We need a compact recirculating chiller for the lab bench: a box that keeps water-glycol cold and pumps it round the customer's laser, turbo pump or glass condenser. Many of them still run tap water to the drain and have been told to stop. Plan on 2,000 a year at a factory cost of about €650. We're a refrigeration assembly shop with €150,000 of tooling money for the whole product. Only two of our people may open a gas circuit, so ordinary service, a pump change included, has to leave it shut.

It should take out 250 W at 15 °C and 150 W at 0 °C in rooms up to 28 °C, with settings from -15 to 35 °C. The temperature should stay steady on a light load too. I want 8 l/min through open ports and at least 0.2 bar against a closed valve, but never over 0.3 bar: there may be glass on the other end, and it should sit as near room pressure as you can manage. It must run on 1.5 litres and take back another 1.5 when the lines empty. Hoses go on two M16x1 male ports at the back. Mains is 230 V through a C14 inlet, under 400 W running, because it shares a socket strip.

The space is 260 wide, 450 deep and 420 mm high without hoses, and it may weigh 27 kg empty. People shove these against the wall, and it still has to breathe. One person must be able to lift the back edge to pull it out; whatever they lift by takes four times the filled weight, as in IEC 61010-1. No finger gets in anywhere (IP20). Level, settings, draining and dust cleaning all belong at the front. Spills and condensation must stay off the electrics.

# The design

**What the room and the glass ask for**

The hardest cold case is -15 °C liquid in a 28 °C room, a difference of 43 K. The hardest hot case is the full load: 250 W from the customer plus about 300 W from the mains, so 550 W has to leave in the air. I expect a filled mass of 26.8 kg, so the lifting point must take 26.8 × 9.81 × 4 = 1,050 N.

**Wet above, hot below**

The obvious layout puts the tank behind the compressor. Condenser and fan take 98 mm, the compressor on its feet 194 and an insulated tank of this width 200. That makes 492 mm against the 450 allowed. A taller, thinner tank would fit, but it would stand across the air outlet in the warm stream.

So the unit has two floors. Condenser, fan and compressor stand on the base. The tank stands on a shelf at 185 mm, with the pump motor above it, 4 mm under the cover. Air enters at the front, passes fins, fan and compressor, and leaves through the rear panel. The price is liquid above mains parts, which the tray has to answer for.

The condenser has 68 fins of 43.3 × 154 mm. Less the tube holes that is 0.82 m² over both faces. The fan is rated at 300 m³/h, so 550 W warms the air by 550 / (0.083 × 1.2 × 1,005) = 5.5 K at free delivery, and twice that at half flow.

**Holding temperature without a heater**

Switching the compressor on and off makes the temperature saw up and down. An electric heater working against it would need 250 W or more on top of about 300 W, which breaks the 400 W limit. Instead a solenoid valve with a 1.2 mm orifice pulses hot gas into the coil's inlet, and the compressor is meant to run on.

A capillary of 0.8 mm bore feeds the coil. An expansion valve would adapt better to the load, but the cost target favours a piece of tube, which also lets the pressures equalise after a stop. The coil is 8 mm stainless tube with about 2 m under the liquid, or 0.05 m².

**A pump that pushes and pulls**

A single pressing pump would put most of its head on the glass. Two equal impellers on one shaft share the work: the lower one presses liquid out of the tank, and the upper one sucks it back from the return port. The customer's equipment sits between them, nearer to room pressure.

At 46 mm and 2,800 rpm the rim runs at 6.7 m/s, so the closed-valve pressure is about ½ × 1,000 × 6.7² = 0.22 bar. Cold glycol mix is up to 8 % heavier, which makes 0.24. That needs no relief valve if the test stays under 0.3 bar. At 8 l/min the 9 mm port bore sees 2.1 m/s.

A bought pump under the tank would add a seal or a joint below the liquid. Here the shaft enters from above, and a V-ring only has to stop splashes. The pump hangs from its own plate in a 94 × 85 mm hatch, with a 90 × 81 mm casing that passes with 2 mm a side. Casing, hood and impellers are moulded in PPS with 40 % glass, closed by laser-cut stainless plates. One impeller mould serves both stages.

**Keeping cold in and water out**

The tank is deep-drawn from 1 mm stainless. A folded box would need leak-tight corner welds in every unit. Its floor is 404 cm², and an overflow pipe stands 95 mm above it.

Ten millimetres of closed-cell foam covers walls and lid, with 18 under the floor. The heat leak through it is about 0.18 m² × 3.7 W/m²K × 43 K = 29 W. The foam's surface still falls to about 14 °C, below the dew point of a half-humid room, so some sweating is certain. A formed ABS tray reaches under tank and hoses and drains through the base. Left to end there, the drain would empty an overfill onto the bench, where the socket strip may lie. An elbow in the 20 mm under the base turns it to the left side instead, and 2 m of hose in the box, not in the model yet, are to lead on from there, down to a sink or to a can below the bench. Acetal posts carry the tank, since metal ones would conduct cold into the shelf.

**A case that needs little tooling**

Base, bulkhead and shelf are 1.5 mm galvanised steel, laser-cut and folded, and the cover is 1 mm stainless. None needs its own tool, which leaves the money for the tank and the mouldings. The rear panel is punched.

The front is where a mould pays. One ABS moulding, 3 mm at its face, holds the sight-glass trough, keypad recess, switch opening and board bosses. It needs draft and even walls. A folded front would need brackets for the glass and the board. The grille comes off with four screws and opens the way to the fins and the drain cock.

A 20 mm aluminium bar between two stainless brackets serves as handle and wall stop. With 1,050 N at mid-span it sees 1,050 × 219 / 4 / 785 = 73 MPa. Each bracket carries 525 N at 46 mm from its studs, about 83 MPa across the stud holes. The metals yield at about 240 and 210 MPa.

Compressor, fan, pump motor, valves, drier, switches and fasteners are bought.

**Building it so that the gas stays shut**

1. Press nuts and studs into the sheet parts. Braze the condenser group; weld coil and socket to the lid.
2. Close and insulate the tank, and screw it to tray and shelf.
3. Fit compressor, condenser, bulkhead and fan to the base, then slide in the shelf with the tank.
4. Braze the last joints, leak-test, evacuate, charge and lag the cold lines.
5. Push up the drain hose, then its elbow. Lower the pump into its hatch; fit hoses, rear panel, handle and feet.
6. Add gauge block, wiring, front, sight glass, cover and cap.

**Check against the brief**

Five changes are still open: the hot-gas valve's orifice, the freeze thermostat, a cover on the switch's terminals, a way out for the fan and the 2 m drain hose. All must be in before release.

- Space: met against 260 × 450 × 420. 232 wide over the screw heads, 403 deep from switch to bar, 380 high over the cap.
- Mass: about 24 kg estimated; to be weighed.
- Cooling: about 300 W at 15 °C and 200 W at 0 °C estimated; to be tested, as is reaching -15 °C.
- Warm settings: only the load and the pump warm the liquid, so 35 °C may come slowly. To be tested.
- Steady on light load: missed above about 15 °C. There the valve leaves some 200 W of cooling, and the compressor must cycle. Below that, to be tested. The hot-gas valve needs a larger orifice, which the model doesn't have. It has to be worked out for no load at 35 °C together with the thin line behind it, which throttles the gas too; steadiness up there and the compressor's power must then be tested.
- Flow, closed-valve pressure and pressure at the glass: 0.22 to 0.24 bar calculated against 0.2 to 0.3; all to be tested.
- Liquid: room for it met. 1.5 l stands at least 37 mm deep and covers the vanes and discs of both impellers, which reach up to 35.5, but a float switch stops the pump at low level, and its trip point is to be tested. The tank holds 3.8 l to the overflow before coil and pump are taken off, about 3.6 l after, against 3.0.
- Power: met by ratings with the present hot-gas valve, 220 + 28 + 45 + 5 = 298 W plus a few watts for the boards, against 400; open with the larger orifice.
- Ports and inlet: met, two M16x1 males and a C14 at the back.
- Breathing at the wall: the bar holds the rear panel 39 mm off; airflow to be tested. The port ends have only 19 mm, so straight hose adapters or the mains plug may hold the unit further out.
- Lifting: the back should rise at about 115 N. Bar and brackets pass on paper; the whole joint needs a proof load, set by the weight with a full tank. There is no front handle, so carrying means a grip under the base. The manual calls for two people, one at each side, and the base still needs the same proof load as the bar.
- Fingers: met with filler cap and grille in. Grille slots are 6 mm, rear holes 3.5 mm, against a 12 mm test finger. Missed with the grille off: the mains switch's terminals lie 18 mm above the opening and need an insulating cover.
- Front access: met. Glass and keys are on the panel, cock and fins behind the grille.
- Pump change with the gas shut: met. Cover off, leads and hoses off, four nuts. A fan change misses it: the fan is 150 mm tall, with 125 mm free between base flange and shelf. The flange needs a gap there.
- Spills and condensation: to be tested in humid air and with liquid spilt at the filler. An overfill leaves through the elbow and the 2 m hose from the box. Without that hose it still runs out onto the bench, so the manual has it fitted before the first filling.
- Cost and tooling: not costed; both must be, against €650 and €150,000. The capillary, untooled sheet parts and shared impeller mould serve them.

One risk stays with the user, and the guard against it is missed: the model has no freeze thermostat, so below 5 °C the tank must hold glycol. Ice may crack the customer's glass. The thermostat must stop the compressor below 5 °C, and only a tool may set it lower, once glycol is in. Still to be worked out are where its sensor sits in the liquid, how far the liquid cools on after the stop, and how its contact joins the compressor's mains line out of reach of spills.

design.py (build123d, millimetres) builds the pieces and their assembly, and ends with product, the parts list, where each made piece names the folder of its shop programs. Its other words: bodies: what moves as one, the first standing still; joins: how the copies of a body hold; joints: a tree, each at 0 in the pose drawn; after: joints that move first; holds_by: the pair that keeps a setting, or hand, or load; flexible: thin and springy; stops: copies that meet at the end of a range; order: each copy with the way it comes from, and how far; show: about six seconds of the product at work; set: formed after fitting; comes_out: pulls right out; along: threaded on before the wire is fixed; in_place: wound, tied or threaded where it sits; carries: the load of its use; yearly: how many are made in a year; spec: the ratings, loads, sizes and flows of such a product; harnesses: wires and cables with their ends, holds and runs, cut to length; fills: oil, gas, sand, potting or vacuum in a vessel, not drawn. Part 1 of 3:

FILE: design.py
"""Benchtop recirculating chiller, air-cooled, 300 W. The front face lies at x = 0."""
from math import cos, radians, tan, tau

from build123d import *


UP, DOWN, FORE, AFT, LEFT, RIGHT = (0, 0, 1), (0, 0, -1), (-1, 0, 0), (1, 0, 0), (0, 1, 0), (0, -1, 0)
SIDES = (-1, 1)
ON = (Align.CENTER, Align.CENTER, Align.MIN)
UNDER = (Align.CENTER, Align.CENTER, Align.MAX)
CUT = Mode.SUBTRACT
M4_CLEAR, M4_CLINCH, M6_CLINCH, M3_STANDOFF = 4.5, 5.4, 8.7, 4.2

# Case
DEPTH, HALF, FLOOR, TOP, FRONT, SEAM, CORNER_R = 360, 112.5, 20, 372, 30, 0.8, 3
SKIN, SHEET, REAR_T = 1, 1.5, 1.2
PLAY = 0.2  # a side, between folded pieces that nest
EDGE_BREAK = 0.2  # on the cut edges of cover and base, which the hands meet in lifting
INNER = HALF - SKIN - PLAY
REAR, REAR_HALF, REAR_FLANGE = DEPTH - 1, INNER - SHEET - PLAY, 26
ROOF, ROOF_D, SEAM_SEAL = TOP - SKIN - 2, 29, (12, 218)  # the bulkhead's top flange and the sponge strip on it
DECK = FLOOR + SHEET
COVER_SCREWS = TOP_SCREW, LOW_SCREW, REAR_SCREW = (50, 352), (50, 48), (342, 48)
TOOTH_WASHER = (8, 4.3, 0.5)  # DIN 6798 A, under the top screws
FOOT_X, FOOT_Y = (20, 340), 87.5
CHASSIS_Y = 58
BASE_FLANGE = 38
SHELF, SHELF_HALF, SHELF_SCREW_Y = 185, REAR_HALF - REAR_T - PLAY, 35
BAR_X, BAR_Z, BAR_D, BRACKET_H = 388, 219.5, 20, 40
BAR_TAPPED, BAR_DRILLED = 14, 18  # M5
BRACKET_STUDS = [(342, 197), (342, 221)]
VENT_D, VENT_PITCH, VENT_TOP, VENT_COLUMNS, VENT_ROWS = 3.5, 5, 330, 45, 50
VENT_SHORT_FROM, VENT_SHORT_ROWS = 35, 42
INLET, INLET_CUT = (80, 96), (27.4, 31.4)  # IEC 60320 C14 with fuse drawer
EARTH_STUDS = [(310, 94), (240, 94)]
EARTH_TABS = {"rear": ((REAR - REAR_T, 80, 62), FORE), "cover": ((325, 75, TOP - SKIN), DOWN)}
SHELF_TIES = {"bay": (300, 84, AFT), "side": (195, 88, AFT), "across": (310, -20, LEFT)}  # x, y and the bundle's way
WALL_TIES = {"riser": (95, 325, UP), "front": (-10, 250, LEFT)}  # y, z and the bundle's way
TIE_H = 5
PORT_Y, PORT_Z, PORT_BORE, PORT_HEX = (-34, 11), 354, 9, 19
BUSH_D, BUSH_T, BUSH_HOLE = 26, 2, 18
FILLER, CAP_D, CAP_T, CAP_R, FILL_BORE = (112, 72), 54, 4, 1, 30
SOCKET_D, SOCKET_PILOT, SOCKET_BORE, SOCKET_H, NECK_L, PLUG_L = 42, 39.5, 37, 28, 52, 12
NECK_GASKET, NECK_LIFT = (52, SOCKET_BORE, 1), 0.7  # sponge under the flange, squeezed 30 %
CLIP_GROOVE, CLIP_W, SOCKET_LEAD = 35, 1.85, (0.7, 2)  # DIN 471 circlip 37
CORD, GROOVE_W, GROOVE_H, STRETCH = 2, 2.8, 1.6, 0.3  # O-rings squeezed 20 %
CAP_FIT = (0.4, 1.75)  # play and groove: the cap may tilt, and its O-ring is squeezed 12 %

# Front panel, places as (y, z)
WALL, DRAFT = 3, 0.6
LIP, SHUT_OFF = 2.2, 3  # thickness at the back and inner draft of top and sides
KEYPAD, KEYPAD_SIZE, FILM = (-40.5, 330.5), (97, 39), 0.25
WINDOW, WINDOW_SIZE = (-15.5, 335.5), (41, 16)
DIGIT_ROOM, FILTER_SIZE, PANE = (41, 20), (43, 22), 1
DIGITS = [(-16 - i * 13.2, WINDOW[1]) for i in (-1, 0, 1)]
LAMPS = [(-40.5, WINDOW[1] - i * 6) for i in (-1, 0, 1)]
KEYS, KEY_D, KEY_COLLAR = [(y, 319.5) for y in (-3, -18.5, -34, -80)], 10, 11.6
WELLS = [(-80, 274), (-95, 40), (95, 40)]  # the lower two
BOSS = (90, 355)
GLASS_X, GLASS_Y, GLASS_D, TROUGH_W, TROUGH_TOP, PLUG_D = 12, 62, 8, 24, 350, 15
TROUGH_FOOT, DRAIN_Z, GLASS_L, GLASS_BORE, PLUG_HOLE, VENT_HOLE = 213, 200, 168, 5, 12, 1.5
BLOCK, BLOCK_FOOT, BLOCK_SCREW_Y, COCK_X = (25, 34, 27), -14, 11.5, 15  # joins level pipe, glass and drain cock
TUBE_SEAT, SEAL_GROOVE, SEAL_DEPTH = (8.4, 10), (10.4, 2), 4  # diameter and length, for O-rings 7.5 x 1.5
TUBE_LEAD = (0.4, 1.5)  # a side and long: 15 degrees where a tube enters its O-ring, ISO 3601-2
CROSS_BORE, HEAD_SEAT, COCK_TAPPED = (5.5, 21), 10, 9  # M10x1
BLOCK_TOP, BLOCK_SCREWS = BLOCK_FOOT + BLOCK[2], [(GLASS_Y + s * BLOCK_SCREW_Y, DRAIN_Z) for s in SIDES]
COCK = (COCK_X, GLASS_Y, DRAIN_Z + BLOCK_FOOT - 11.8)  # its washer is squeezed 20 %
GRILLE_Z, GRILLE_SIZE, SLAT_PITCH, INTAKE = 109, (176, 164), 10, 152  # comes off to clean the fins and to drain the tank
GRILLE_SCREWS = [(a * 82, b * 55) for a in SIDES for b in SIDES]
SWITCH = (-80, 205)
CABLE_HOLES, CABLE_HOLE_D = [(-80, 337), SWITCH], 26
BOARD_T = 1.6
CONTROLLER, CONTROLLER_X, CONTROLLER_SIZE = (-41, 323), 10, (110, 64)
CONTROLLER_HOLES = [(9, 351), (-91, 351), (-19, 308), (-80, 308)]
POWER, POWER_X, POWER_SIZE = (10, 336), FRONT + 10, (144, 60)
POWER_HOLES = [(-57, 326), (-57, 360), (35, 326), (77, 360)]  # all above the tank

# Tank of 4 litres
TANK_X, TANK_SIZE, TANK_R, TANK_H, RIM_SIZE = 195, (232, 180), 26, 100, (266, 214)
FOAM, GASKET, SPACER_D, SPACER_H = 10, 3, 7, 2  # the spacers stop the sponge gasket at 33 % squeeze
TRAY_X, TRAY_HALF, TRAY_H, TRAY_T, TONGUE_Y, SUMP_D = (46, 328), 106, 8, 2, (-45, 30), 30
FLOOR_FOAM, EDGE_FOAM, PUMP_FOAM, LAG_SIZE = 9, 5, 8, (RIM_SIZE[0] + 2 * FOAM, 222)
TRAY_Z = SHELF + TRAY_T
TANK_Z = TRAY_Z + 2 * FLOOR_FOAM
RIM_Z = TANK_Z + TANK_H
LID_Z = RIM_Z + SKIN + SPACER_H
LID_TOP = LID_Z + SHEET
RIM_X, RIM_Y = RIM_SIZE[0] / 2 - 6.5, RIM_SIZE[1] / 2 - 6.5
POSTS = [(a * 121, b * 96) for a in SIDES for b in SIDES]
POST_D, POST_L, POST_TAPPED, POST_DRILLED = 12, RIM_Z - TRAY_Z, 14, 17  # M4
RIM_BOLTS = [(a * RIM_X / 3, b * RIM_Y) for a in SIDES for b in SIDES] + [(a * RIM_X, 0) for a in SIDES]
OUTLET, OUTLET_D, PROBE, FLOAT = (125, GLASS_Y), 8.2, (125, -52), (120, -20)
OVERFLOW, OVERFLOW_D, STANDPIPE = (162, GLASS_Y), 12.2, (12, 10, 112)  # spills 7 under the lid, into the tray's drain
TRAY_HOLES = [(*OVERFLOW, 13)] + [(TANK_X + x, y, M4_CLEAR) for x, y in POSTS]

# Pressure and suction pump: 46 mm at 2800 rpm gives about 0.22 bar
PUMP, PUMP_Z, PIPE_X = (TANK_X, sum(PORT_Y) / 2), TANK_Z + 6, 45
PIPE_Y = PORT_Y[1] - PUMP[1]
IMPELLER_D, VANE_H, DISC_T, HUB_Z, EYE_D, SHAFT_D, FLAT = 46, 5.5, 1.5, 3.5, 22, 8, 3
CHAMBER_H, WEB, RETURN_H = 9, 2.5, 8
STAGE = CHAMBER_H + WEB + RETURN_H + SHEET
PUMP_BOLTS = [(a * 26, b * 34) for a in SIDES for b in SIDES]  # casing, hood, posts, plate and motor stand on the same four axes
PUMP_SIZE, PUMP_SHIFT, SPILL = (90, 81), 11.5, (-23, -PIPE_Y)
HUB_HOLE, NECK_RING, RING_SEAT = 15, (19, 12.4, 1), 22  # the hubs run 1.4 clear, and floating rings close the gap
HATCH, HATCH_SIZE, PLATE_SIZE = (PUMP[0] + PUMP_SHIFT, PUMP[1]), (94, 85), (122, 113)
HATCH_STUDS = [(PUMP_SHIFT + a * 52, b * 47.5) for a in SIDES for b in SIDES]
PLATE_Z, HOOD_Z, PUMP_POST = LID_TOP + SPACER_H, PUMP_Z + STAGE + SHEET + CHAMBER_H, 65
IMPELLER_Z = PUMP_Z + SHEET + 1
SHAFT_Z, SHAFT_L, COUPLING_D, COUPLING_L = IMPELLER_Z + HUB_Z, 57.5, 16, 26  # 1.5 between the shafts, to set the impellers' gap
FLAT_L, SEAT_L, SHAFT_TAPPED, SHAFT_DRILLED = 2 * STAGE + 0.3, 9, 11, 14  # the washer seats on the shaft, not on the hubs
MOTOR_Z = PLATE_Z + SHEET + PUMP_FOAM
JOINT_Z = MOTOR_Z - 45

# Refrigerant circuit; tubes as (diameter, wall, bend radius)
COMPRESSOR_X, FOOT_Z = 235, DECK + 10
MOUNTS = [(COMPRESSOR_X + a * 85, b * 35) for a in SIDES for b in SIDES]
STUB_Y, DISCHARGE_X, DISCHARGE_Z, SUCTION_X, SUCTION_Z = -58, 172, 125, 305, 80
AIR_Z, FRAME_X, FRAME_HALF, FRAME_H, FRAME_D = 100, FRONT + SHEET, 85, 156, 60
FRAME_SCREWS = [(s * 95, z) for s in SIDES for z in (70, 160)]
FAN_X, FAN_SIZE, FAN_D, FAN_BORE = FRAME_X + FRAME_D, 150, 38, 142
FAN_BOLTS = [(a * 65, b * 65) for a in SIDES for b in SIDES]
FIN_T, FIN_PITCH, FINS, FIN_H, TUBE_PITCH = 0.15, 2.5, 68, 154, 25
ROW = TUBE_PITCH * cos(radians(30))
FIN_X = FRAME_X + 1.5 + ROW
TUBES = [(FIN_X + (-1) ** i * ROW / 2, AIR_Z + (5.5 - i) * TUBE_PITCH / 2) for i in range(12)]
MOUTH_Y, LAP = -89, 10
HAIRPIN_STOCK, HAIRPIN = (7.94, 0.8, TUBE_PITCH / 2), (8.15, 0.775, TUBE_PITCH / 2)  # as laced, and as expanded into the fins
RETURN_BEND, HOT_GAS = (6.35, 0.8, TUBE_PITCH / 2), (4, 0.8, 12)
LINE, SUCTION, COIL, CAPILLARY = (6.35, 0.8, 10), (9.53, 0.7, 24), (8, 0.8, 24), (2, 0.6, 12)
PIPE, LEVEL = (12, 1, 24), (8, 1, 12)
CAP_Y, CAP_COIL_R, CAP_COIL_PITCH, CAP_COIL_TURNS = -76.5, 22, 2.6, 8.25
COIL_X, COIL_Y, COIL_PITCH, COIL_TURNS, COIL_Z = (90, 300), 79, 10, 3, TANK_Z + 32
TAILS, TAIL_Z, LOOP_Z, DROP_X, HOT_X = [(296, -COIL_Y), (282, STUB_Y)], 338, 362, 340, 351
FEEDS = [(2.1, CAPILLARY[0] + 0.1), (-1.9, HOT_GAS[0] + 0.1)]  # offset and hole of the two tubes that enter the coil
FEED_Y, HOT_Y = (offset - COIL_Y for offset, _ in FEEDS)
CAP_IN_COIL, CAP_IN_DRIER = 10, 16  # the capillary's tips stand past their joints, so that no braze runs into its bore
LINE_Y = CAP_Y - CAP_COIL_PITCH * CAP_COIL_TURNS
DRIER_X, DRIER_L, DRIER_Z = 150, 90, TUBES[-1][1]
CLIP_SCREW = (DRIER_X + DRIER_L / 2, LINE_Y + 17)
CROSS, VALVE, VALVE_POST = (142, LINE_Y, TUBES[0][1]), (275, -90, DECK + 65), 55
ACCUMULATOR_Z, ACCUMULATOR_L, LAGGED_D = 192, 106, 24
BEND_X, LOOP_X = 154, 250  # the discharge loop takes up the compressor's sway
BRIDGE_Z, SWAY_Y, SWAY_Z = 357, 45, 166  # and so does the suction loop
VAPOUR, VAPOUR_Z = (*SUCTION[:2], (DROP_X - TAILS[1][0]) / 2), TAIL_Z - LAP
COMB_Y = 40

HAIRPIN_PATH = [(0, 0, 0), (0, 188, 0), (TUBE_PITCH, 188, 0), (TUBE_PITCH, 0, 0)]
RETURN_PATH = [(0, 0, 0), (0, -23.5, 0), (TUBE_PITCH, -23.5, 0), (TUBE_PITCH, 0, 0)]
CONDENSER_PATH = [(TUBES[0][0], MOUTH_Y + LAP, CROSS[2]), (TUBES[0][0], *CROSS[1:]), (CROSS[0] - 5, *CROSS[1:])]
DISCHARGE_PATH = [(CROSS[0] + 5, *CROSS[1:]), (LOOP_X, *CROSS[1:]), (LOOP_X, LINE_Y, DISCHARGE_Z), (BEND_X, LINE_Y, DISCHARGE_Z),
                  (BEND_X, STUB_Y, DISCHARGE_Z), (DISCHARGE_X + LAP, STUB_Y, DISCHARGE_Z)]
BYPASS_PATH = [(*CROSS[:2], CROSS[2] - 5), (*CROSS[:2], VALVE[2]), (190, LINE_Y, VALVE[2]), (220, *VALVE[1:]), (VALVE[0] - 20, *VALVE[1:])]
HOT_GAS_PATH = [(TAILS[0][0], HOT_Y, TAIL_Z + 2), (TAILS[0][0], HOT_Y, LOOP_Z), (HOT_X, VALVE[1], LOOP_Z), (HOT_X, *VALVE[1:]),
                (VALVE[0] + 20, *VALVE[1:])]
LIQUID_PATH = [(TUBES[-1][0], MOUTH_Y + LAP, DRIER_Z), (TUBES[-1][0], LINE_Y, DRIER_Z), (DRIER_X + LAP, LINE_Y, DRIER_Z)]
CAPILLARY_PATH = [(TAILS[0][0], FEED_Y, TAIL_Z - CAP_IN_COIL), (TAILS[0][0], FEED_Y, LOOP_Z), (DROP_X, CAP_Y, LOOP_Z),
                  (DROP_X, CAP_Y, DRIER_Z + CAP_COIL_R)]
CAPILLARY_END = DROP_X - CAP_COIL_R - (DRIER_X + DRIER_L - CAP_IN_DRIER)
COIL_LAP = [(COIL_X[0], -COIL_Y, 0), (COIL_X[0], COIL_Y, 0), (COIL_X[1], COIL_Y, 0.5), (COIL_X[1], -COIL_Y, 0.5)]
COIL_FOOT = COIL_Z - (COIL_TURNS - 0.5) * COIL_PITCH
COIL_PATH = [(*TAILS[0], TAIL_Z), (*TAILS[0], COIL_Z + COIL_PITCH / 2),
             *[(x, y, COIL_Z - (turn + drop) * COIL_PITCH) for turn in range(COIL_TURNS) for x, y, drop in COIL_LAP][:-2],
             (TAILS[1][0], COIL_Y, COIL_FOOT), (*TAILS[1], COIL_FOOT), (*TAILS[1], VAPOUR_Z)]
VAPOUR_PATH = [(*TAILS[1], VAPOUR_Z - LAP), (*TAILS[1], BRIDGE_Z), (DROP_X, STUB_Y, BRIDGE_Z), (DROP_X, STUB_Y, ACCUMULATOR_Z + ACCUMULATOR_L - LAP)]
SUCTION_PATH = [(DROP_X, STUB_Y, ACCUMULATOR_Z + LAP), (DROP_X, STUB_Y, SWAY_Z), (DROP_X, SWAY_Y, SWAY_Z), (DROP_X, SWAY_Y, SUCTION_Z),
                (DROP_X, STUB_Y, SUCTION_Z), (SUCTION_X - LAP, STUB_Y, SUCTION_Z)]
PIPE_PATH = [(0, 0, PUMP_Z + STAGE), (0, 0, PORT_Z), (68, 0, PORT_Z)]
LEVEL_PATH = [(*OUTLET, TANK_Z + SKIN), (*OUTLET, TRAY_Z + 5), (98, GLASS_Y, TRAY_Z + 5), (76, GLASS_Y, DRAIN_Z), (FRONT - 9, GLASS_Y, DRAIN_Z)]
LEVEL_TIP = Vector(LEVEL_PATH[-1]) - Vector(LEVEL_PATH[0])
HOSE, HOSE_X, DRAIN_HOSE = (16.5, 11.5, 56), 290, (16.5, 11.5, 162)  # outside, bore, length
DRAIN_ELBOW = ([(*OVERFLOW, 38), (*OVERFLOW, 10), (OVERFLOW[0], 107, 10)], 12, 1, 8)  # path, outside, wall, bend radius; the bench keeps it in the hose

# Foam sleeves: straight ones as (outside, bore, length), bent ones as (path, outside, wall, bend radius)
HOSE_SLEEVE, TAIL_SLEEVE, LEVEL_SLEEVE = (29, 17, 58), (LAGGED_D, 7.5, 32), (16, 8, 37)
SOCKET_SLEEVE, ACCUMULATOR_SLEEVE = (56, SOCKET_D - 1, 30), (35, LAGGED_D, 100)
SUCTION_LAG = (LAGGED_D, (LAGGED_D - SUCTION[0]) / 2)
VAPOUR_SLEEVE = ([(*TAILS[1], LID_TOP + FOAM), *VAPOUR_PATH[1:]], *SUCTION_LAG, VAPOUR[2])
SUCTION_SLEEVE = ([*SUCTION_PATH[:-1], (SUCTION_X - 6, STUB_Y, SUCTION_Z)], *SUCTION_LAG, SUCTION[2])
PIPE_SLEEVE = ([(0, 0, MOTOR_Z), PIPE_PATH[1], (HOSE_X - PUMP[0] - PIPE_X, 0, PORT_Z)], LAGGED_D, (LAGGED_D - PIPE[0]) / 2, PIPE[2])

# Turned outlines as (r, z). Port: M16x1 male with a cone seat outside, M14x1 and a hose bead inside
PORT_NOSE = [(7.2, 18), (8, 17.2), (8, 9), (7.2, 9), (7.2, 7)]
PORT_CHAMFER = [(9, 7), (11.5, 5.5)]
PORT_TAIL = [(5.5, -32), (6.35, -28), (6.35, -27), (6, -26), (6, -14), (7, -13), (7, 0)]  # the nut's core passes over the bead
PORT_SEAT = [(6.25, 18), (PORT_BORE / 2, 15)]
REDUCER_D, REDUCER_BORE = 11, COIL[0] + 0.1


def at(point, way=UP):
    """The place of a round piece whose z points along way."""
    return Location(Plane(point, z_dir=way))


def on_front(x, y, z):
    """The place of a piece that faces the user: x to the right, y up."""
    return Location(Plane((x, y, z), x_dir=RIGHT, z_dir=FORE))


def on_tank(*points):
    """Places in the case, measured from the tank's middle."""
    return [(x - TANK_X, y) for x, y in points]


def on_pump(points):
    """Places about the pump's axis, measured in the case."""
    return [(PUMP[0] + x, PUMP[1] + y) for x, y in points]


def clinched(point, way, along):
    """The place of a tie mount that stands along way, for a bundle that runs along the other."""
    return Location(Plane(point, x_dir=along, z_dir=way))


def link(i, y):
    """The place of the U that leads from condenser tube i to the next."""
    (x0, z0), (x1, z1) = TUBES[i:i + 2]
    across = Vector(x1 - x0, 0, z1 - z0)
    return Location(Plane((x0, y, z0), x_dir=across, z_dir=across.cross(Vector(LEFT))))


def vent_columns():
    """The rear perforation, 60 degrees staggered: y, top z and number of holes of each column."""
    return [((i - VENT_COLUMNS // 2) * VENT_PITCH * cos(radians(30)), VENT_TOP - i % 2 * VENT_PITCH / 2,
             (VENT_ROWS if i < VENT_SHORT_FROM else VENT_SHORT_ROWS) - i % 2) for i in range(VENT_COLUMNS)]


def lead_in(d):
    """The cone on the end of a tube, as (r, z) from its tip."""
    return [(d / 2 - TUBE_LEAD[0], 0), (d / 2, TUBE_LEAD[1])]


def holes(d, *points):
    """Round holes in the open sketch."""
    with Locations(*points):
        Circle(d / 2, mode=CUT)


def side_holes(d, *points):
    """Holes at (x, z) through both sides of the open part."""
    with Locations(*[at((x, 0, z), LEFT) for x, z in points]):
        Hole(d / 2, HALF)


def flange(middle, out, up, length, height, t, radius=None):
    """A square bend with its leg; middle lies on the sharp outer corner. The outer radius is 2 t unless given."""
    r = radius or 2 * t
    with BuildPart() as leg:
        with BuildSketch(Plane(middle, x_dir=out, z_dir=Vector(out).cross(Vector(up)))):
            with BuildLine():
                RadiusArc((0, r), (-r, 0), r)
                Line((-r, 0), (-r, t))
                RadiusArc((-t, r), (-r, t), r - t)
                Polyline((-t, r), (-t, height), (0, height), (0, r))
            make_face()
        extrude(amount=length / 2, both=True)
    return leg.part


def deburred(sheet, t):
    """A sheet piece of thickness t with both edges of its cut outline broken."""
    across = sheet.edges().filter_by(lambda edge: abs(edge.length - t) < 0.001)
    rim = sheet.faces().filter_by(lambda face: any(edge in across for edge in face.edges()))
    return chamfer([edge for edge in rim.edges() if edge not in across and not edge.is_closed], EDGE_BREAK)


def turned(*outline):
    """An outline of (r, z), revolved about z."""
    with BuildPart() as body:
        with BuildSketch(Plane.XZ):
            with BuildLine():
                Polyline(*outline, close=True)
            make_face()
        revolve()
    return body.part


def ring(d, bore, length, z=0):
    return turned((bore / 2, z), (d / 2, z), (d / 2, z + length), (bore / 2, z + length))


def centre_line(path, radius):
    """Straights and bends through the corners of path, from its first point as origin."""
    points = [Vector(p) - Vector(path[0]) for p in path]
    end = points[0]
    with BuildLine() as line:
        for a, b, c in zip(points, points[1:], points[2:]):
            come, go = (b - a).normalized(), (c - b).normalized()
            back = radius * tan(radians(come.get_angle(go) / 2))
            if (b - come * back - end).length > 0.001:
                Line(end, b - come * back)
            end = b + go * back
            TangentArc(b - come * back, end, tangent=come)
        Line(end, points[-1])
    return line.wire()


def bent_tube(path, d, wall, radius):
    with BuildPart() as tube:
        with BuildSketch(Plane((0, 0, 0), z_dir=Vector(path[1]) - Vector(path[0]))):
            Circle(d / 2)
            Circle(d / 2 - wall, mode=CUT)
        sweep(path=centre_line(path, radius))
    return tube.part


# Case

def cover_sheet():
    length, middle = DEPTH - FRONT - SEAM, (DEPTH + FRONT + SEAM) / 2
    with BuildPart() as cover:
        with BuildSketch():
            with Locations((middle, 0)):
                Rectangle(length, 2 * (HALF - CORNER_R))
            holes(SOCKET_BORE + 2, FILLER)
        extrude(amount=-SKIN)
        for s in SIDES:
            add(flange((middle, s * HALF, 0), (0, s, 0), DOWN, length, TOP - FLOOR, SKIN, CORNER_R))  # bent in two strokes of 45 degrees
        fillet(cover.edges().filter_by(Axis.Y).group_by(Axis.Z)[0], 2)
        side_holes(5, *[(x, z - TOP) for x, z in COVER_SCREWS])
    return cover.part


def make_cover():
    return deburred(cover_sheet(), SKIN)


def base_sheet():
    nose, start, end, half = WALL + 1, FRONT + 3, REAR - 2, INNER - 2 * SHEET
    with BuildPart() as base:
        with BuildSketch():
            Polygon((nose, 2 - half), (start, 2 - half), (start, -half), (end, -half),
                    (end, half), (start, half), (start, half - 2), (nose, half - 2), align=None)
            holes(5, *[(x, s * y) for x in FOOT_X for y in (FOOT_Y, CHASSIS_Y) for s in SIDES])
            holes(M6_CLINCH, *MOUNTS)
            holes(4, *EARTH_STUDS)
            holes(5, VALVE[:2], CLIP_SCREW)
            holes(DRAIN_HOSE[0] + 2.5, OVERFLOW)
        extrude(amount=SHEET)
        for s in SIDES:
            add(flange(((start + end) / 2, s * INNER, 0), (0, s, 0), UP, end - start, BASE_FLANGE, SHEET))
        side_holes(M4_CLINCH, *[(x, z - FLOOR) for x, z in (LOW_SCREW, REAR_SCREW)])
    return base.part


def make_base():
    return deburred(base_sheet(), SHEET)


def make_bulkhead():
    foot, step, head, half = DECK + 2 * SHEET, FLOOR + BASE_FLANGE + 2, ROOF - 2 * SHEET, INNER - 2 * SHEET
    with BuildPart() as bulkhead:
        with BuildSketch(Plane.YZ):
            for z0, z1, width in ((foot, head, 2 * half - 4), (step, head - 2, 2 * half)):
                with Locations((0, (z0 + z1) / 2)):
                    Rectangle(width, z1 - z0)
            with Locations((0, AIR_Z + 2)):
                RectangleRounded(166, 142, 5, mode=CUT)
            holes(5, *FRAME_SCREWS, *WELLS[1:], BOSS, *[(s * SHELF_SCREW_Y, SHELF + 11) for s in SIDES])
            holes(M4_CLINCH, WELLS[0], *BLOCK_SCREWS, *[tie[:2] for tie in WALL_TIES.values()])
            holes(M3_STANDOFF, *POWER_HOLES)
            holes(CABLE_HOLE_D, *CABLE_HOLES)
            holes(LEVEL[0] + 2.5, (GLASS_Y, DRAIN_Z))
        extrude(amount=SHEET)
        add(flange((SHEET, 0, DECK), DOWN, FORE, 2 * half - 4, 20, SHEET))
        add(flange((0, 0, ROOF), UP, AFT, 2 * half - 4, ROOF_D, SHEET))  # a roof over the power board
        for s in SIDES:
            add(flange((0, s * INNER, (step + head - 2) / 2), (0, s, 0), AFT, head - 2 - step, ROOF_D, SHEET))
        side_holes(M4_CLINCH, (TOP_SCREW[0] - FRONT, TOP_SCREW[1]))
        with Locations(*[(FOOT_X[0] - FRONT, s * y, DECK) for y in (FOOT_Y, CHASSIS_Y) for s in SIDES]):
            Hole(M4_CLINCH / 2, SHEET)
    return bulkhead.part


def make_seam_seal():
    with BuildPart() as strip:
        Box(*SEAM_SEAL, GASKET, align=(Align.MIN, Align.CENTER, Align.MIN))
    return strip.part


def rear_tray():
    t, head = REAR_T, TOP - SKIN - 0.5
    width, height, middle = 2 * REAR_HALF - 4 * t, head - DECK - 4 * t, (head + DECK) / 2
    with BuildPart() as panel:
        with BuildSketch(Plane.YZ):
            with Locations((0, middle)):
                Rectangle(width, height - 2 * t)
                Rectangle(width - 2 * t, height)
            holes(BUSH_HOLE, *[(y, PORT_Z) for y in PORT_Y])
            with Locations(INLET):
                Rectangle(*INLET_CUT, mode=CUT)
        extrude(amount=-t)
        add(flange((0, 0, head), UP, FORE, width - 2 * t, 10, t))
        add(flange((0, 0, DECK), DOWN, FORE, width - 2 * t, REAR_FLANGE, t))
        for s in SIDES:
            add(flange((0, s * REAR_HALF, middle), (0, s, 0), FORE, height - 2 * t, REAR_FLANGE, t))
        side_holes(M4_CLINCH, *[(x - REAR, z) for x, z in BRACKET_STUDS + [REAR_SCREW]])
        with Locations(*[(FOOT_X[1] - REAR, s * y, DECK) for y in (FOOT_Y, CHASSIS_Y) for s in SIDES]):
            Hole(M4_CLINCH / 2, t)
    return panel.part


def make_rear_panel():
    with BuildPart() as panel:
        add(rear_tray())
        with Locations(*[at((0, y, z - i * VENT_PITCH), AFT) for y, z, count in vent_columns() for i in range(count)]):
            Hole(VENT_D / 2, 2 * REAR_T)
    return panel.part


def make_shelf():
    nose, end, notch, half, tab = FRONT + 3 * SHEET, REAR - 6, TRAY_X[1] - 3, SHELF_HALF - 2 * SHEET, 45
    with BuildPart() as shelf:
        with BuildSketch():
            Polygon((nose, -tab), (nose + 2, -tab), (nose + 2, -half), (end, -half),
                    (end, half), (nose + 2, half), (nose + 2, tab), (nose, tab), align=None)
            with Locations((end, 0)):
                RectangleRounded(2 * (end - notch), 190, 5, mode=CUT)
            holes(M4_CLEAR, *[(TANK_X + x, y) for x, y in POSTS])
            holes(M4_CLINCH, *[tie[:2] for tie in SHELF_TIES.values()])
            holes(SUMP_D + 4, OVERFLOW)
        extrude(amount=-SHEET)
        add(flange((FRONT + SHEET, 0, -SHEET), FORE, UP, 2 * tab, 21, SHEET))
        for s in SIDES:
            add(flange(((nose + 2 + end) / 2, s * SHELF_HALF, -SHEET), (0, s, 0), UP, end - nose - 2, 46, SHEET))
        side_holes(5.5, *[(x, z - SHELF) for x, z in BRACKET_STUDS])
        with Locations(*[at((FRONT + SHEET, s * SHELF_SCREW_Y, 11), AFT) for s in SIDES]):
            Hole(M4_CLINCH / 2, SHEET)
    return shelf.part


def tray_form(inset, height=TRAY_H):
    """The drip tray's outside (inset 0) or inside (inset TRAY_T): a pan under the tank, a tongue under the hoses, and a sump."""
    edge = inset + 0.5
    with BuildPart() as form:
        with BuildSketch(Plane.XY.offset(inset)) as plan:
            for x1, (y0, y1) in ((TRAY_X[1], (-TRAY_HALF, TRAY_HALF)), (REAR - 2, TONGUE_Y)):
                with Locations((TRAY_X[0] + edge, y0 + edge)):
                    Rectangle(x1 - TRAY_X[0] - 2 * edge, y1 - y0 - 2 * edge, align=Align.MIN)
            roots = [v for v in plan.vertices().group_by(Axis.X)[1] if TONGUE_Y[0] < v.Y < TONGUE_Y[1]]
            fillet([v for v in plan.vertices() if v not in roots], 8 - inset)
            fillet([v for v in plan.vertices() if any(v.distance(root) < 0.1 for root in roots)], 3 + inset)
        extrude(amount=height - inset, taper=-3)
        fillet(form.edges().group_by(Axis.Z)[0], 3 - inset)
        with Locations((*OVERFLOW, inset)):
            Cone(SUMP_D / 2 - 2 - inset / 2, SUMP_D / 2 - inset / 2, 2, align=UNDER)
    return form.part


def make_tray():
    with BuildPart() as tray:
        add(tray_form(0))
        add(tray_form(TRAY_T), mode=CUT)
        for x, y, d in TRAY_HOLES:
            with Locations((x, y)):
                Hole(d / 2)
    return tray.part


def make_bracket():
    r, root, heel = BAR_D / 2, DEPTH - BAR_X, REAR - REAR_FLANGE - BAR_X
    with BuildPart() as bracket:
        with BuildSketch():
            with BuildLine():
                nose = CenterArc((0, 0), r, 90, -147)
                Polyline(nose @ 1, (root, r - BRACKET_H), (heel, r - BRACKET_H), (heel, r), nose @ 0)
            make_face()
            holes(5.5, (0, 0))
            holes(5, *[(x - BAR_X, z - BAR_Z) for x, z in BRACKET_STUDS])
        extrude(amount=SHEET)
    return bracket.part


def make_handle():
    with BuildPart() as bar:
        Cylinder(BAR_D / 2, 2 * REAR_HALF)
        chamfer(bar.edges().filter_by(GeomType.CIRCLE), 0.3)
        with Locations(*[at((0, 0, s * REAR_HALF), (0, 0, s)) for s in SIDES]):
            CounterBoreHole(2.1, 2.5, BAR_TAPPED, BAR_DRILLED)
    return bar.part


# Front

def front_form():
    """The front panel's outside, with all that is sunk into it from the front."""
    with BuildPart() as form:
        with BuildSketch(Plane.YZ.offset(FRONT)), Locations((0, (TOP + FLOOR) / 2)):
            RectangleRounded(2 * HALF, TOP - FLOOR, 2.5)
        extrude(amount=-FRONT, taper=DRAFT)
        fillet(form.edges().group_by(Axis.X)[0], 1.2)
        add(trough(0), mode=CUT)
        with BuildSketch(Plane.YZ):
            with Locations(WINDOW):
                Rectangle(*DIGIT_ROOM)
            with Locations(*KEYS):
                Circle(KEY_D / 2)
            with Locations(*LAMPS):
                Circle(1.7)
            with Locations(SWITCH):
                Rectangle(19.3, 12.9)
            with Locations((0, GRILLE_Z)):
                RectangleRounded(INTAKE, INTAKE, 3)
        extrude(amount=WALL, mode=CUT)
        for middle, size, r, depth in ((KEYPAD, KEYPAD_SIZE, 5.2, 2 * FILM), (WINDOW, FILTER_SIZE, 0.3, 2 * FILM + PANE),
                                       ((0, GRILLE_Z), GRILLE_SIZE, 5.2, WALL / 2)):
            with BuildSketch(Plane.YZ), Locations(middle):
                RectangleRounded(size[0] + 0.5, size[1] + 0.5, r)
            extrude(amount=depth, mode=CUT)
        with Locations(*[at((0, y, GRILLE_Z + z), FORE) for y, z in GRILLE_SCREWS]):
            Hole(2, 7)
        with Locations(*[at((0, *p), AFT) for p in WELLS]):
            add(turned((0, 0), (4.75, 0), (4.4, FRONT - WALL), (2.5, FRONT - WALL), (2.4, FRONT), (0, FRONT)), mode=CUT)
    return form.part


def trough(wall):
    """The sight glass's trough, grown by wall."""
    length, middle = TROUGH_TOP - TROUGH_FOOT + 2 * wall, (GLASS_Y, (TROUGH_TOP + TROUGH_FOOT) / 2)
    with BuildPart() as groove:
        with BuildSketch(Plane.YZ), Locations(middle):
            Rectangle(TROUGH_W + 2 * wall, length)
        with BuildSketch(Plane.YZ.offset(GLASS_X + 6 + wall)), Locations(middle):
            Rectangle(13 + 1.4 * wall, length - 2)
        loft(ruled=True)
        fillet(groove.edges().filter_by(Axis.Z).group_by(Axis.X)[-1], 2 + wall)
        if wall:
            fillet(groove.edges().filter_by(Axis.Z, reverse=True).filter_by_position(Axis.X, 1, FRONT), wall / 2)
    return groove.part


def front_room():
    """The room behind the front panel. It runs out through the open foot, where the mould's halves shut on its taper."""
    depth = FRONT - WALL
    foot = FLOOR - depth * tan(radians(SHUT_OFF))
    with BuildPart() as room:
        with BuildSketch(Plane.YZ.offset(FRONT)), Locations((0, foot)):
            Rectangle(2 * (HALF - LIP), TOP - LIP - foot, align=(Align.CENTER, Align.MIN))
        extrude(amount=-depth)
        draft(room.faces().filter_by(Axis.X, reverse=True), -Plane.YZ.offset(FRONT), SHUT_OFF)
        fillet(room.edges().filter_by(lambda edge: edge.center().X < depth and edge.center().Z > DECK), WALL / 2)
    return room.part


def front_moulding():
    with BuildPart() as hollow:
        add(front_room())
        add(trough(WALL), mode=CUT)
        with Locations(*[at((0, *p), AFT) for p in WELLS]):
            Cone(7.3, 6.9, FRONT, align=ON, mode=CUT)
        with Locations(at((0, *BOSS), AFT)):
            add(turned((1.4, 0), (4.5, 0), (4.2, FRONT), (1.7, FRONT)), mode=CUT)
        with Locations(*[at((0, *p), AFT) for p in CONTROLLER_HOLES]):
            add(turned((1.15, 0), (3.15, 0), (3, CONTROLLER_X), (1.15, CONTROLLER_X)), mode=CUT)
        with Locations(*[at((0, y, GRILLE_Z + z), AFT) for y, z in GRILLE_SCREWS]):
            Cone(4.2, 4, 9, align=ON, mode=CUT)
        *bosses, groove = hollow.faces().group_by(Axis.X)[0].sort_by(SortBy.AREA)[-1].inner_wires().sort_by(SortBy.LENGTH)  # their roots
        fillet(groove.edges(), WALL / 2)
        fillet([boss.edge() for boss in bosses], WALL / 4)
        for x, z, width in ((GLASS_X - GLASS_D / 2 - 1.5, TROUGH_TOP + 1, GLASS_D + 3), (WALL, TROUGH_FOOT - 2, BLOCK[1])):  # the glass's way through
            with BuildSketch(Plane.YZ.offset(x)), Locations((GLASS_Y, z)):
                Rectangle(width, 6)
            extrude(amount=20, taper=-1)
    with BuildPart() as panel:
        add(front_form())
        add(hollow.part, mode=CUT)
    return panel.part


def make_front_panel():
    with BuildPart() as panel:
        add(front_moulding())
        with Locations((GLASS_X, GLASS_Y, TOP)):
            Hole(PLUG_HOLE / 2, 2 * WALL)
    return panel.part


def make_grille():
    with BuildPart() as grille:
        with BuildSketch():
            RectangleRounded(*GRILLE_SIZE, 5)
            holes(3.6, *GRILLE_SCREWS)
        extrude(amount=WALL / 2)
        with BuildSketch():
            RectangleRounded(INTAKE - 1, INTAKE - 1, 3)
        extrude(amount=-WALL / 2)
        with BuildSketch(), GridLocations(74, SLAT_PITCH, 2, 15):
            SlotOverall(70, 6)
        extrude(amount=WALL, both=True, mode=CUT)
    return grille.part


def make_membrane():
    """The closed polyurethane film that seals keys, lamps and window; it stretches as the keys are pressed through it."""
    with BuildPart() as film:
        with BuildSketch():
            RectangleRounded(*KEYPAD_SIZE, 5)
        extrude(amount=FILM)
    return film.part


def make_overlay():
    """Laminated to the membrane: it masks the lights and rims the keys for the finger."""
    with BuildPart() as overlay:
        with BuildSketch():
            RectangleRounded(*KEYPAD_SIZE, 5)
            with Locations(-Vector(KEYPAD)):
                holes(KEY_D, *KEYS)
                holes(3, *LAMPS)
                with Locations(WINDOW):
                    Rectangle(*WINDOW_SIZE, mode=CUT)
        extrude(amount=FILM)
    return overlay.part


def make_filter():
    with BuildPart() as pane:
        Box(*FILTER_SIZE, PANE, align=ON)
    return pane.part


def make_key():
    with BuildPart() as key:
        Cone(KEY_D / 2 - 0.4, KEY_D / 2 - 0.5, 6 - 2 * FILM, align=ON)
        fillet(key.edges().sort_by(Axis.Z)[-1], 0.5)
        Cone(KEY_COLLAR / 2, KEY_COLLAR / 2 - 0.05, 2, align=ON)  # captive behind the panel
        Hole(1.55, 3)  # grips the switch's 3.5 stem
    return key.part


def make_sight_glass():
    return turned((GLASS_BORE / 2, 0), *lead_in(GLASS_D), (GLASS_D / 2, GLASS_L), (GLASS_BORE / 2, GLASS_L))


def make_glass_plug():
    vent, head, shank, glass = VENT_HOLE / 2, PLUG_D / 2, PLUG_HOLE / 2, GLASS_D / 2
    barb = [(shank - 0.05, 0), (shank - 0.05, -WALL - 0.4), (shank + 0.3, -WALL - 1.4), (shank - 0.2, -8)]
    return turned((vent, 1.5), (head - 0.5, 1.5), (head, 1), (head, 0), *barb, (glass, -8), (glass - 0.15, -1), (vent, -1))


def make_gauge_block():
    back = FRONT - GLASS_X
    with BuildPart() as block:
        with Locations((back, 0, BLOCK_FOOT)):
            Box(*BLOCK, align=(Align.MAX, Align.CENTER, Align.MIN))
        for mouth, (bore, depth) in ((at((0, 0, BLOCK_TOP)), (GLASS_BORE, BLOCK_TOP)), (at((back, 0, 0), AFT), CROSS_BORE)):
            with Locations(mouth):
                CounterBoreHole(bore / 2, TUBE_SEAT[0] / 2, TUBE_SEAT[1], depth)
                with Locations((0, 0, -SEAL_DEPTH)):
                    Cylinder(SEAL_GROOVE[0] / 2, SEAL_GROOVE[1], mode=CUT)
        with Locations(at((COCK_X - GLASS_X, 0, BLOCK_FOOT), DOWN)):
            CounterBoreHole(4.5, 5, COCK_TAPPED, -BLOCK_FOOT)
        with Locations(*[at((back - BLOCK[0], s * BLOCK_SCREW_Y, 0), FORE) for s in SIDES]):
            CounterBoreHole(GLASS_BORE / 2, TUBE_SEAT[0] / 2, HEAD_SEAT)
    return block.part


def board(middle, size, places, d, hand):
    with BuildPart() as bare:
        with BuildSketch():
            Rectangle(*size)
            holes(d, *[(hand * (y - middle[0]), z - middle[1]) for y, z in places])
        extrude(amount=BOARD_T)
    return bare.part


def make_controller():  # its firmware is no part of this design
    return board(CONTROLLER, CONTROLLER_SIZE, CONTROLLER_HOLES, 3.2, -1)


def make_power_board():
    return board(POWER, POWER_SIZE, POWER_HOLES, 3.2, 1)


# Filler and ports

def spigot(bore, length, play=0.1, depth=GROOVE_H):
    """The outline of a plug for that bore, from its tapered tip up, with an O-ring groove."""
    r, root, groove = bore / 2 - play, bore / 2 - depth, 5 - length
    return [(r - 0.8, -length), (r, 3 - length), (r, groove - GROOVE_W / 2), (root, groove - GROOVE_W / 2),
            (root, groove + GROOVE_W / 2), (r, groove + GROOVE_W / 2), (r, 0)]


def make_neck():
    r, bore, root = CAP_D / 2, FILL_BORE / 2, CLIP_GROOVE / 2
    *plug, (shank, _) = spigot(SOCKET_BORE, NECK_L)
    clip = [(shank, -SKIN - CLIP_W), (root, -SKIN - CLIP_W), (root, -SKIN), (shank, -SKIN)]
    return turned((bore, -NECK_L), *plug, *clip, (shank, NECK_LIFT), (r, NECK_LIFT), (r, CAP_T - 0.3), (r - 0.3, CAP_T),
                  (bore + 0.7, CAP_T), (bore, CAP_T - 0.7))


def make_neck_gasket():
    return ring(*NECK_GASKET)


def make_cap():
    r = CAP_D / 2
    with BuildPart() as cap:
        add(turned((0, -PLUG_L), *spigot(FILL_BORE, PLUG_L, *CAP_FIT), (r - CAP_R, 0), (r, CAP_R), (r, CAP_T), (0, CAP_T)))
        fillet(cap.edges().filter_by(GeomType.CIRCLE).sort_by(Axis.Z)[-1], CAP_R)
        Hole(VENT_HOLE / 2)
    return cap.part


def make_port():
    with BuildPart() as port:
        add(turned(*PORT_NOSE, *PORT_CHAMFER, (PORT_CHAMFER[1][0], 0), *PORT_TAIL[::-1],
                   (PORT_BORE / 2, PORT_TAIL[0][1]), *PORT_SEAT[::-1]))
        with BuildSketch():
            RegularPolygon(PORT_HEX / 2, 6, major_radius=False)
        extrude(amount=40, both=True, mode=Mode.INTERSECT)
    return port.part


def make_port_bush():
    spigot_r = BUSH_HOLE / 2 - 0.1
    return turned((7.1, -0.5), (spigot_r, -0.5), (spigot_r, 0), (BUSH_D / 2, 0), (BUSH_D / 2 - 0.04, BUSH_T), (7.1, BUSH_T))


def make_socket():
    r, pilot, bore = SOCKET_D / 2, SOCKET_PILOT / 2, SOCKET_BORE / 2
    return turned((bore, -SHEET), (pilot, -SHEET), (pilot, 0), (r, 0), (r, SOCKET_H), (bore + SOCKET_LEAD[0], SOCKET_H),
                  (bore, SOCKET_H - SOCKET_LEAD[1]))


def make_hose():
    return ring(*HOSE)


# Tank

def rim():
    with BuildSketch() as outline:
        RectangleRounded(*RIM_SIZE, 7)
        holes(M4_CLEAR, *POSTS, *RIM_BOLTS)
    return outline.sketch


def tank_form(inset):
    """The tank's outside (inset 0) or inside (inset SKIN), hanging from a slab."""
    with BuildPart() as form:
        with BuildSketch(Plane.XY.offset(inset)):
            RectangleRounded(TANK_SIZE[0] - 2 * inset, TANK_SIZE[1] - 2 * inset, TANK_R - inset)
        extrude(amount=TANK_H)
        fillet(form.edges().group_by(Axis.Z)[0], 7 - inset)
        with Locations((0, 0, TANK_H + inset)):
            Box(520, 470, 30, align=ON)
        fillet(form.faces().filter_by(Plane.XY).sort_by(Axis.Z)[1].inner_wires()[0].edges(), 4 + inset)
    return form.part


def make_tank():
    with BuildPart() as tank:
        add(tank_form(0))
        add(tank_form(SKIN), mode=CUT)
        extrude(rim(), amount=TANK_H + SKIN, mode=Mode.INTERSECT)
        for place, d in ((OUTLET, OUTLET_D), (OVERFLOW, OVERFLOW_D)):
            with Locations(*on_tank(place)):
                Hole(d / 2, 2 * SKIN)
    return tank.part


def make_gasket():
    with BuildPart() as gasket:
        with BuildSketch():
            add(rim())
            RectangleRounded(TANK_SIZE[0] + 6, TANK_SIZE[1] + 6, TANK_R + 3, mode=CUT)
            holes(SPACER_D, *POSTS, *RIM_BOLTS)
        extrude(amount=GASKET)
    return gasket.part


def make_lid():
    with BuildPart() as lid:
        with BuildSketch():
            add(rim())
            holes(SOCKET_PILOT + 0.2, *on_tank(FILLER))
            with Locations(*on_tank(HATCH)):
                RectangleRounded(*HATCH_SIZE, 10, mode=CUT)
            holes(COIL[0] + 0.1, *on_tank(*TAILS))
            holes(12.2, *on_tank(PROBE, FLOAT))
        extrude(amount=SHEET)
    return lid.part


def make_floor_foam():
    (x, y), = on_tank(OVERFLOW)
    with BuildPart() as pad:
        with BuildSketch():
            RectangleRounded(TANK_SIZE[0] + 2 * FOAM, TANK_SIZE[1] + 2 * FOAM, TANK_R + FOAM)
            SlotCenterPoint((x - 60, y), (x, y), STANDPIPE[0], mode=CUT)  # for both pipes, and the tray's way to its drain
        extrude(amount=FLOOR_FOAM)
    return pad.part


def make_wall_foam():
    with BuildPart() as band:
        with BuildSketch():
            RectangleRounded(TANK_SIZE[0] + 2 * FOAM, TANK_SIZE[1] + 2 * FOAM, TANK_R + FOAM)
            RectangleRounded(*TANK_SIZE, TANK_R, mode=CUT)
            with Locations((TANK_SIZE[0] / 2, 0)):
                Rectangle(3 * FOAM, 0.5, mode=CUT)
        extrude(amount=TANK_H - FOAM)
    return band.part


def lagging():
    """The outline of the three layers of foam that box in rim and lid."""
    with BuildSketch() as outline:
        RectangleRounded(*LAG_SIZE, 17)
        holes(LAGGED_D + 1, *on_tank((DROP_X, STUB_Y)))
    return outline.sketch


def make_rim_foam():
    with BuildPart() as frame:
        with BuildSketch():
            add(lagging())
            RectangleRounded(TANK_SIZE[0] + 2, TANK_SIZE[1] + 2, TANK_R + 1, mode=CUT)
            holes(POST_D, *POSTS)
            holes(8.5, *RIM_BOLTS)
        extrude(amount=FOAM)
    return frame.part


def make_edge_foam():
    with BuildPart() as frame:
        with BuildSketch():
            add(lagging())
            RectangleRounded(*RIM_SIZE, 7, mode=CUT)
            with Locations(*on_tank((DROP_X, STUB_Y))):
                Rectangle(2 * LAGGED_D, LAGGED_D + 1, mode=CUT)
        extrude(amount=EDGE_FOAM)
    return frame.part


def make_lid_foam():
    with BuildPart() as pad:
        with BuildSketch():
            add(lagging())
            with Locations(*on_tank(HATCH)):
                RectangleRounded(*PLATE_SIZE, 7, mode=CUT)
            holes(SOCKET_D + 2, *on_tank(FILLER))
            holes(21, *on_tank(PROBE, FLOAT))
            holes(COIL[0] + 2, *on_tank(*TAILS))
        extrude(amount=FOAM)
    return pad.part


def make_tank_post():
    with BuildPart() as post:
        Cylinder(POST_D / 2, POST_L, align=ON)
        with Locations(at((0, 0, 0), DOWN), at((0, 0, POST_L))):
            CounterBoreHole(1.65, 2, POST_TAPPED, POST_DRILLED)
    return post.part

def make_level_pipe():
    with BuildPart() as pipe:
        add(bent_tube(LEVEL_PATH, *LEVEL))
        with Locations(at(LEVEL_TIP, AFT)):
            add(turned(*lead_in(LEVEL[0]), (LEVEL[0], 0)), mode=CUT)
    return pipe.part


# Pump

def pump_outline():
    with BuildSketch() as outline:
        with Locations((PUMP_SHIFT, 0)):
            RectangleRounded(*PUMP_SIZE, 8)
        holes(M4_CLEAR, *PUMP_BOLTS)
    return outline.sketch


def eye_plate(ports):
    with BuildPart() as plate:
        with BuildSketch():
            add(pump_outline())
            holes(EYE_D, (0, 0))
            for port in ports:
                holes(PIPE[0] + 0.1, port)
        extrude(amount=SHEET)
    return plate.part


def make_pump_floor():
    return eye_plate([])


def make_pump_deck():
    return eye_plate([(PIPE_X, -PIPE_Y), (PIPE_X, PIPE_Y), SPILL])


def hatch_layer(t, stud, bolt, shaft, pipe):
    """The pump's plate or its foam, with holes of these diameters."""
    with BuildPart() as layer:
        with BuildSketch():
            with Locations((PUMP_SHIFT, 0)):
                RectangleRounded(*PLATE_SIZE, 7)
            holes(stud, *HATCH_STUDS)
            holes(bolt, *PUMP_BOLTS)
            holes(shaft, (0, 0))
            holes(pipe, (PIPE_X, -PIPE_Y), (PIPE_X, PIPE_Y))
        extrude(amount=t)
    return layer.part


def make_pump_plate():
    return hatch_layer(SHEET, 5, 4.3, SHAFT_D + 1, PIPE[0] + 0.1)


def make_pump_foam():
    return hatch_layer(PUMP_FOAM, 10, 8, 20, PIPE[0] + 2)


def make_pump_gasket():
    with BuildPart() as gasket:
        with BuildSketch():
            with Locations((PUMP_SHIFT, 0)):
                RectangleRounded(*PLATE_SIZE, 7)
                RectangleRounded(*HATCH_SIZE, 10, mode=CUT)
            holes(SPACER_D, *HATCH_STUDS)
        extrude(amount=GASKET)
    return gasket.part


def pressure_chamber(wall):
    """A ring with a tangential outlet, grown by wall. The impeller turns clockwise from above, which tightens its screw."""
    with BuildSketch() as room:
        Circle(PIPE_Y + 6.5 + wall)
        SlotCenterPoint((PIPE_X / 2, PIPE_Y), (PIPE_X, PIPE_Y), 12 + 2 * wall)
    return room.sketch


def return_chamber(wall):
    """The way from the return pipe to the upper eye, and the riser to the supply pipe, grown by wall."""
    with BuildSketch() as room:
        Circle(EYE_D / 2 + 2 + wall)
        SlotCenterPoint((PIPE_X / 2, -PIPE_Y / 2), (PIPE_X, -PIPE_Y), 13 + 2 * wall)
        fillet(room.vertices().filter_by_position(Axis.X, 0, PIPE_X / 2), 1.5 * WEB - wall)
        with Locations((PIPE_X, PIPE_Y)):
            Circle(5.5 + wall)
    return room.sketch


def suction_chamber(wall):
    """A ring whose tangential outlet leads down through the deck, under the liquid; grown by wall."""
    with BuildSketch() as room:
        Circle(PIPE_Y + 6.5 + wall)
        SlotCenterPoint((SPILL[0] / 2, SPILL[1]), SPILL, 12 + 2 * wall)
    return room.sketch


def chamber(plate, room, root, height):
    """The plate with the wall round a room and the four bolt bosses, all rounded at their roots."""
    bolts = [(x, y, root) for x, y in PUMP_BOLTS]
    with BuildPart() as body:
        add(plate)
        extrude(Pos(Z=root) * room(WEB), amount=height, taper=DRAFT)
        with Locations(*bolts):
            add(turned((0, 0), (4.5, 0), (4.4, height), (0, height)))
        extrude(Pos(Z=root + height) * room(0), amount=-height, taper=DRAFT, mode=CUT)
        fillet(new_edges(plate, combined=body.part).filter_by_position(Axis.Z, root - 0.1, root + 0.1), WEB / 2)
        with Locations(*bolts):
            add(turned((0, 0), (M4_CLEAR / 2, 0), (M4_CLEAR / 2 + 0.1, height), (0, height)), mode=CUT)
    return body.part


def make_casing():
    with BuildPart() as casing:
        extrude(pump_outline(), amount=WEB)
        add(chamber(casing.part, pressure_chamber, 0, -CHAMBER_H), mode=Mode.REPLACE)
        add(chamber(casing.part, return_chamber, WEB, RETURN_H), mode=Mode.REPLACE)
        with Locations((PIPE_X, PIPE_Y)):
            Hole(5)
        Hole(HUB_HOLE / 2)
        Cylinder(RING_SEAT / 2, NECK_RING[2], align=ON, mode=CUT)
    return casing.part


def hood_plate(t):
    with BuildPart() as plate:
        with BuildSketch():
            RectangleRounded(PUMP_SIZE[0] - 2 * PUMP_SHIFT, PUMP_SIZE[1], 8)
            holes(M4_CLEAR, *PUMP_BOLTS)
            holes(HUB_HOLE, (0, 0))
        extrude(amount=t)
    return plate.part


def make_hood():
    with BuildPart() as hood:
        add(chamber(hood_plate(WEB), suction_chamber, 0, -CHAMBER_H))
        with Locations((0, 0, WEB)):
            Hole(RING_SEAT / 2, WEB / 2)
    return hood.part


def make_ring_retainer():
    return hood_plate(SHEET)


def make_impeller():
    with BuildPart() as impeller:
        with Locations((0, 0, VANE_H)):
            Cylinder(IMPELLER_D / 2, DISC_T, align=ON)
        with BuildSketch(Plane.XY.offset(VANE_H)), PolarLocations((IMPELLER_D + EYE_D) / 4 - 0.5, 8):
            SlotOverall((IMPELLER_D - EYE_D) / 2 + 0.5, 1.5)
        extrude(amount=-VANE_H, taper=1)
        add(turned((0, HUB_Z), (5.9, HUB_Z), (6.1, VANE_H + DISC_T), (5.9, HUB_Z + STAGE), (0, HUB_Z + STAGE)))
        for z, play in ((HUB_Z, 0.05), (VANE_H + DISC_T, 0.05), (HUB_Z + STAGE, 0.22)):
            with BuildSketch(Plane.XY.offset(z)):
                Circle(SHAFT_D / 2 + play)
                split(bisect_by=Plane.YZ.offset(-FLAT - play))
        loft(ruled=True, mode=CUT)
    return impeller.part


def flat(z, length):
    """Cuts a driving flat on the open part's shaft."""
    with Locations((-FLAT, 0, z)):
        Box(2, SHAFT_D, length, align=(Align.MAX, Align.CENTER, Align.MIN), mode=CUT)


def make_shaft():
    with BuildPart() as shaft:
        Cylinder(SHAFT_D / 2, SHAFT_L, align=ON)
        chamfer(shaft.edges().filter_by(GeomType.CIRCLE), 0.3)
        flat(0, FLAT_L)
        flat(SHAFT_L - SEAT_L, SEAT_L)
        with Locations(at((0, 0, 0), DOWN)):
            CounterBoreHole(1.65, 2, SHAFT_TAPPED, SHAFT_DRILLED)  # M4
    return shaft.part


def make_coupling():
    with BuildPart() as coupling:
        Cylinder(COUPLING_D / 2, COUPLING_L)
        chamfer(coupling.edges().filter_by(GeomType.CIRCLE), 0.3)
        Hole(SHAFT_D / 2)
        with Locations(*[at((-COUPLING_D / 2, 0, s * COUPLING_L / 4), FORE) for s in SIDES]):
            Hole(2, COUPLING_D / 2)  # M4
    return coupling.part


def make_pipe():
    return bent_tube(PIPE_PATH, *PIPE)


# Refrigerant circuit

def make_shroud():
    t = SKIN
    width, height = 2 * FRAME_HALF - 4 * t, FRAME_H - 4 * t
    with BuildPart() as frame:
        with BuildSketch(Plane.YZ.offset(FRAME_D)):
            Rectangle(width, height - 2 * t)
            Rectangle(width - 2 * t, height)
            holes(FAN_BORE, (0, 0))
            holes(M4_CLINCH, *FAN_BOLTS)
        extrude(amount=-t)
        for s in SIDES:
            add(flange((FRAME_D, 0, s * FRAME_H / 2), (0, 0, s), FORE, width - 2 * t, 14, t))
            add(flange((FRAME_D, s * FRAME_HALF, 0), (0, s, 0), FORE, height - 2 * t, FRAME_D - 2 * t, t))
            add(flange((0, s * (FRAME_HALF - t), 0), FORE, (0, s, 0), height - 2 * t, 17, t))
        side_holes(HAIRPIN[0], *[(x - FRAME_X, z - AIR_Z) for x, z in TUBES])
        with Locations(*[at((0, y, z - AIR_Z), AFT) for y, z in FRAME_SCREWS + WELLS[1:]]):
            Hole(M4_CLINCH / 2, t)
    return frame.part
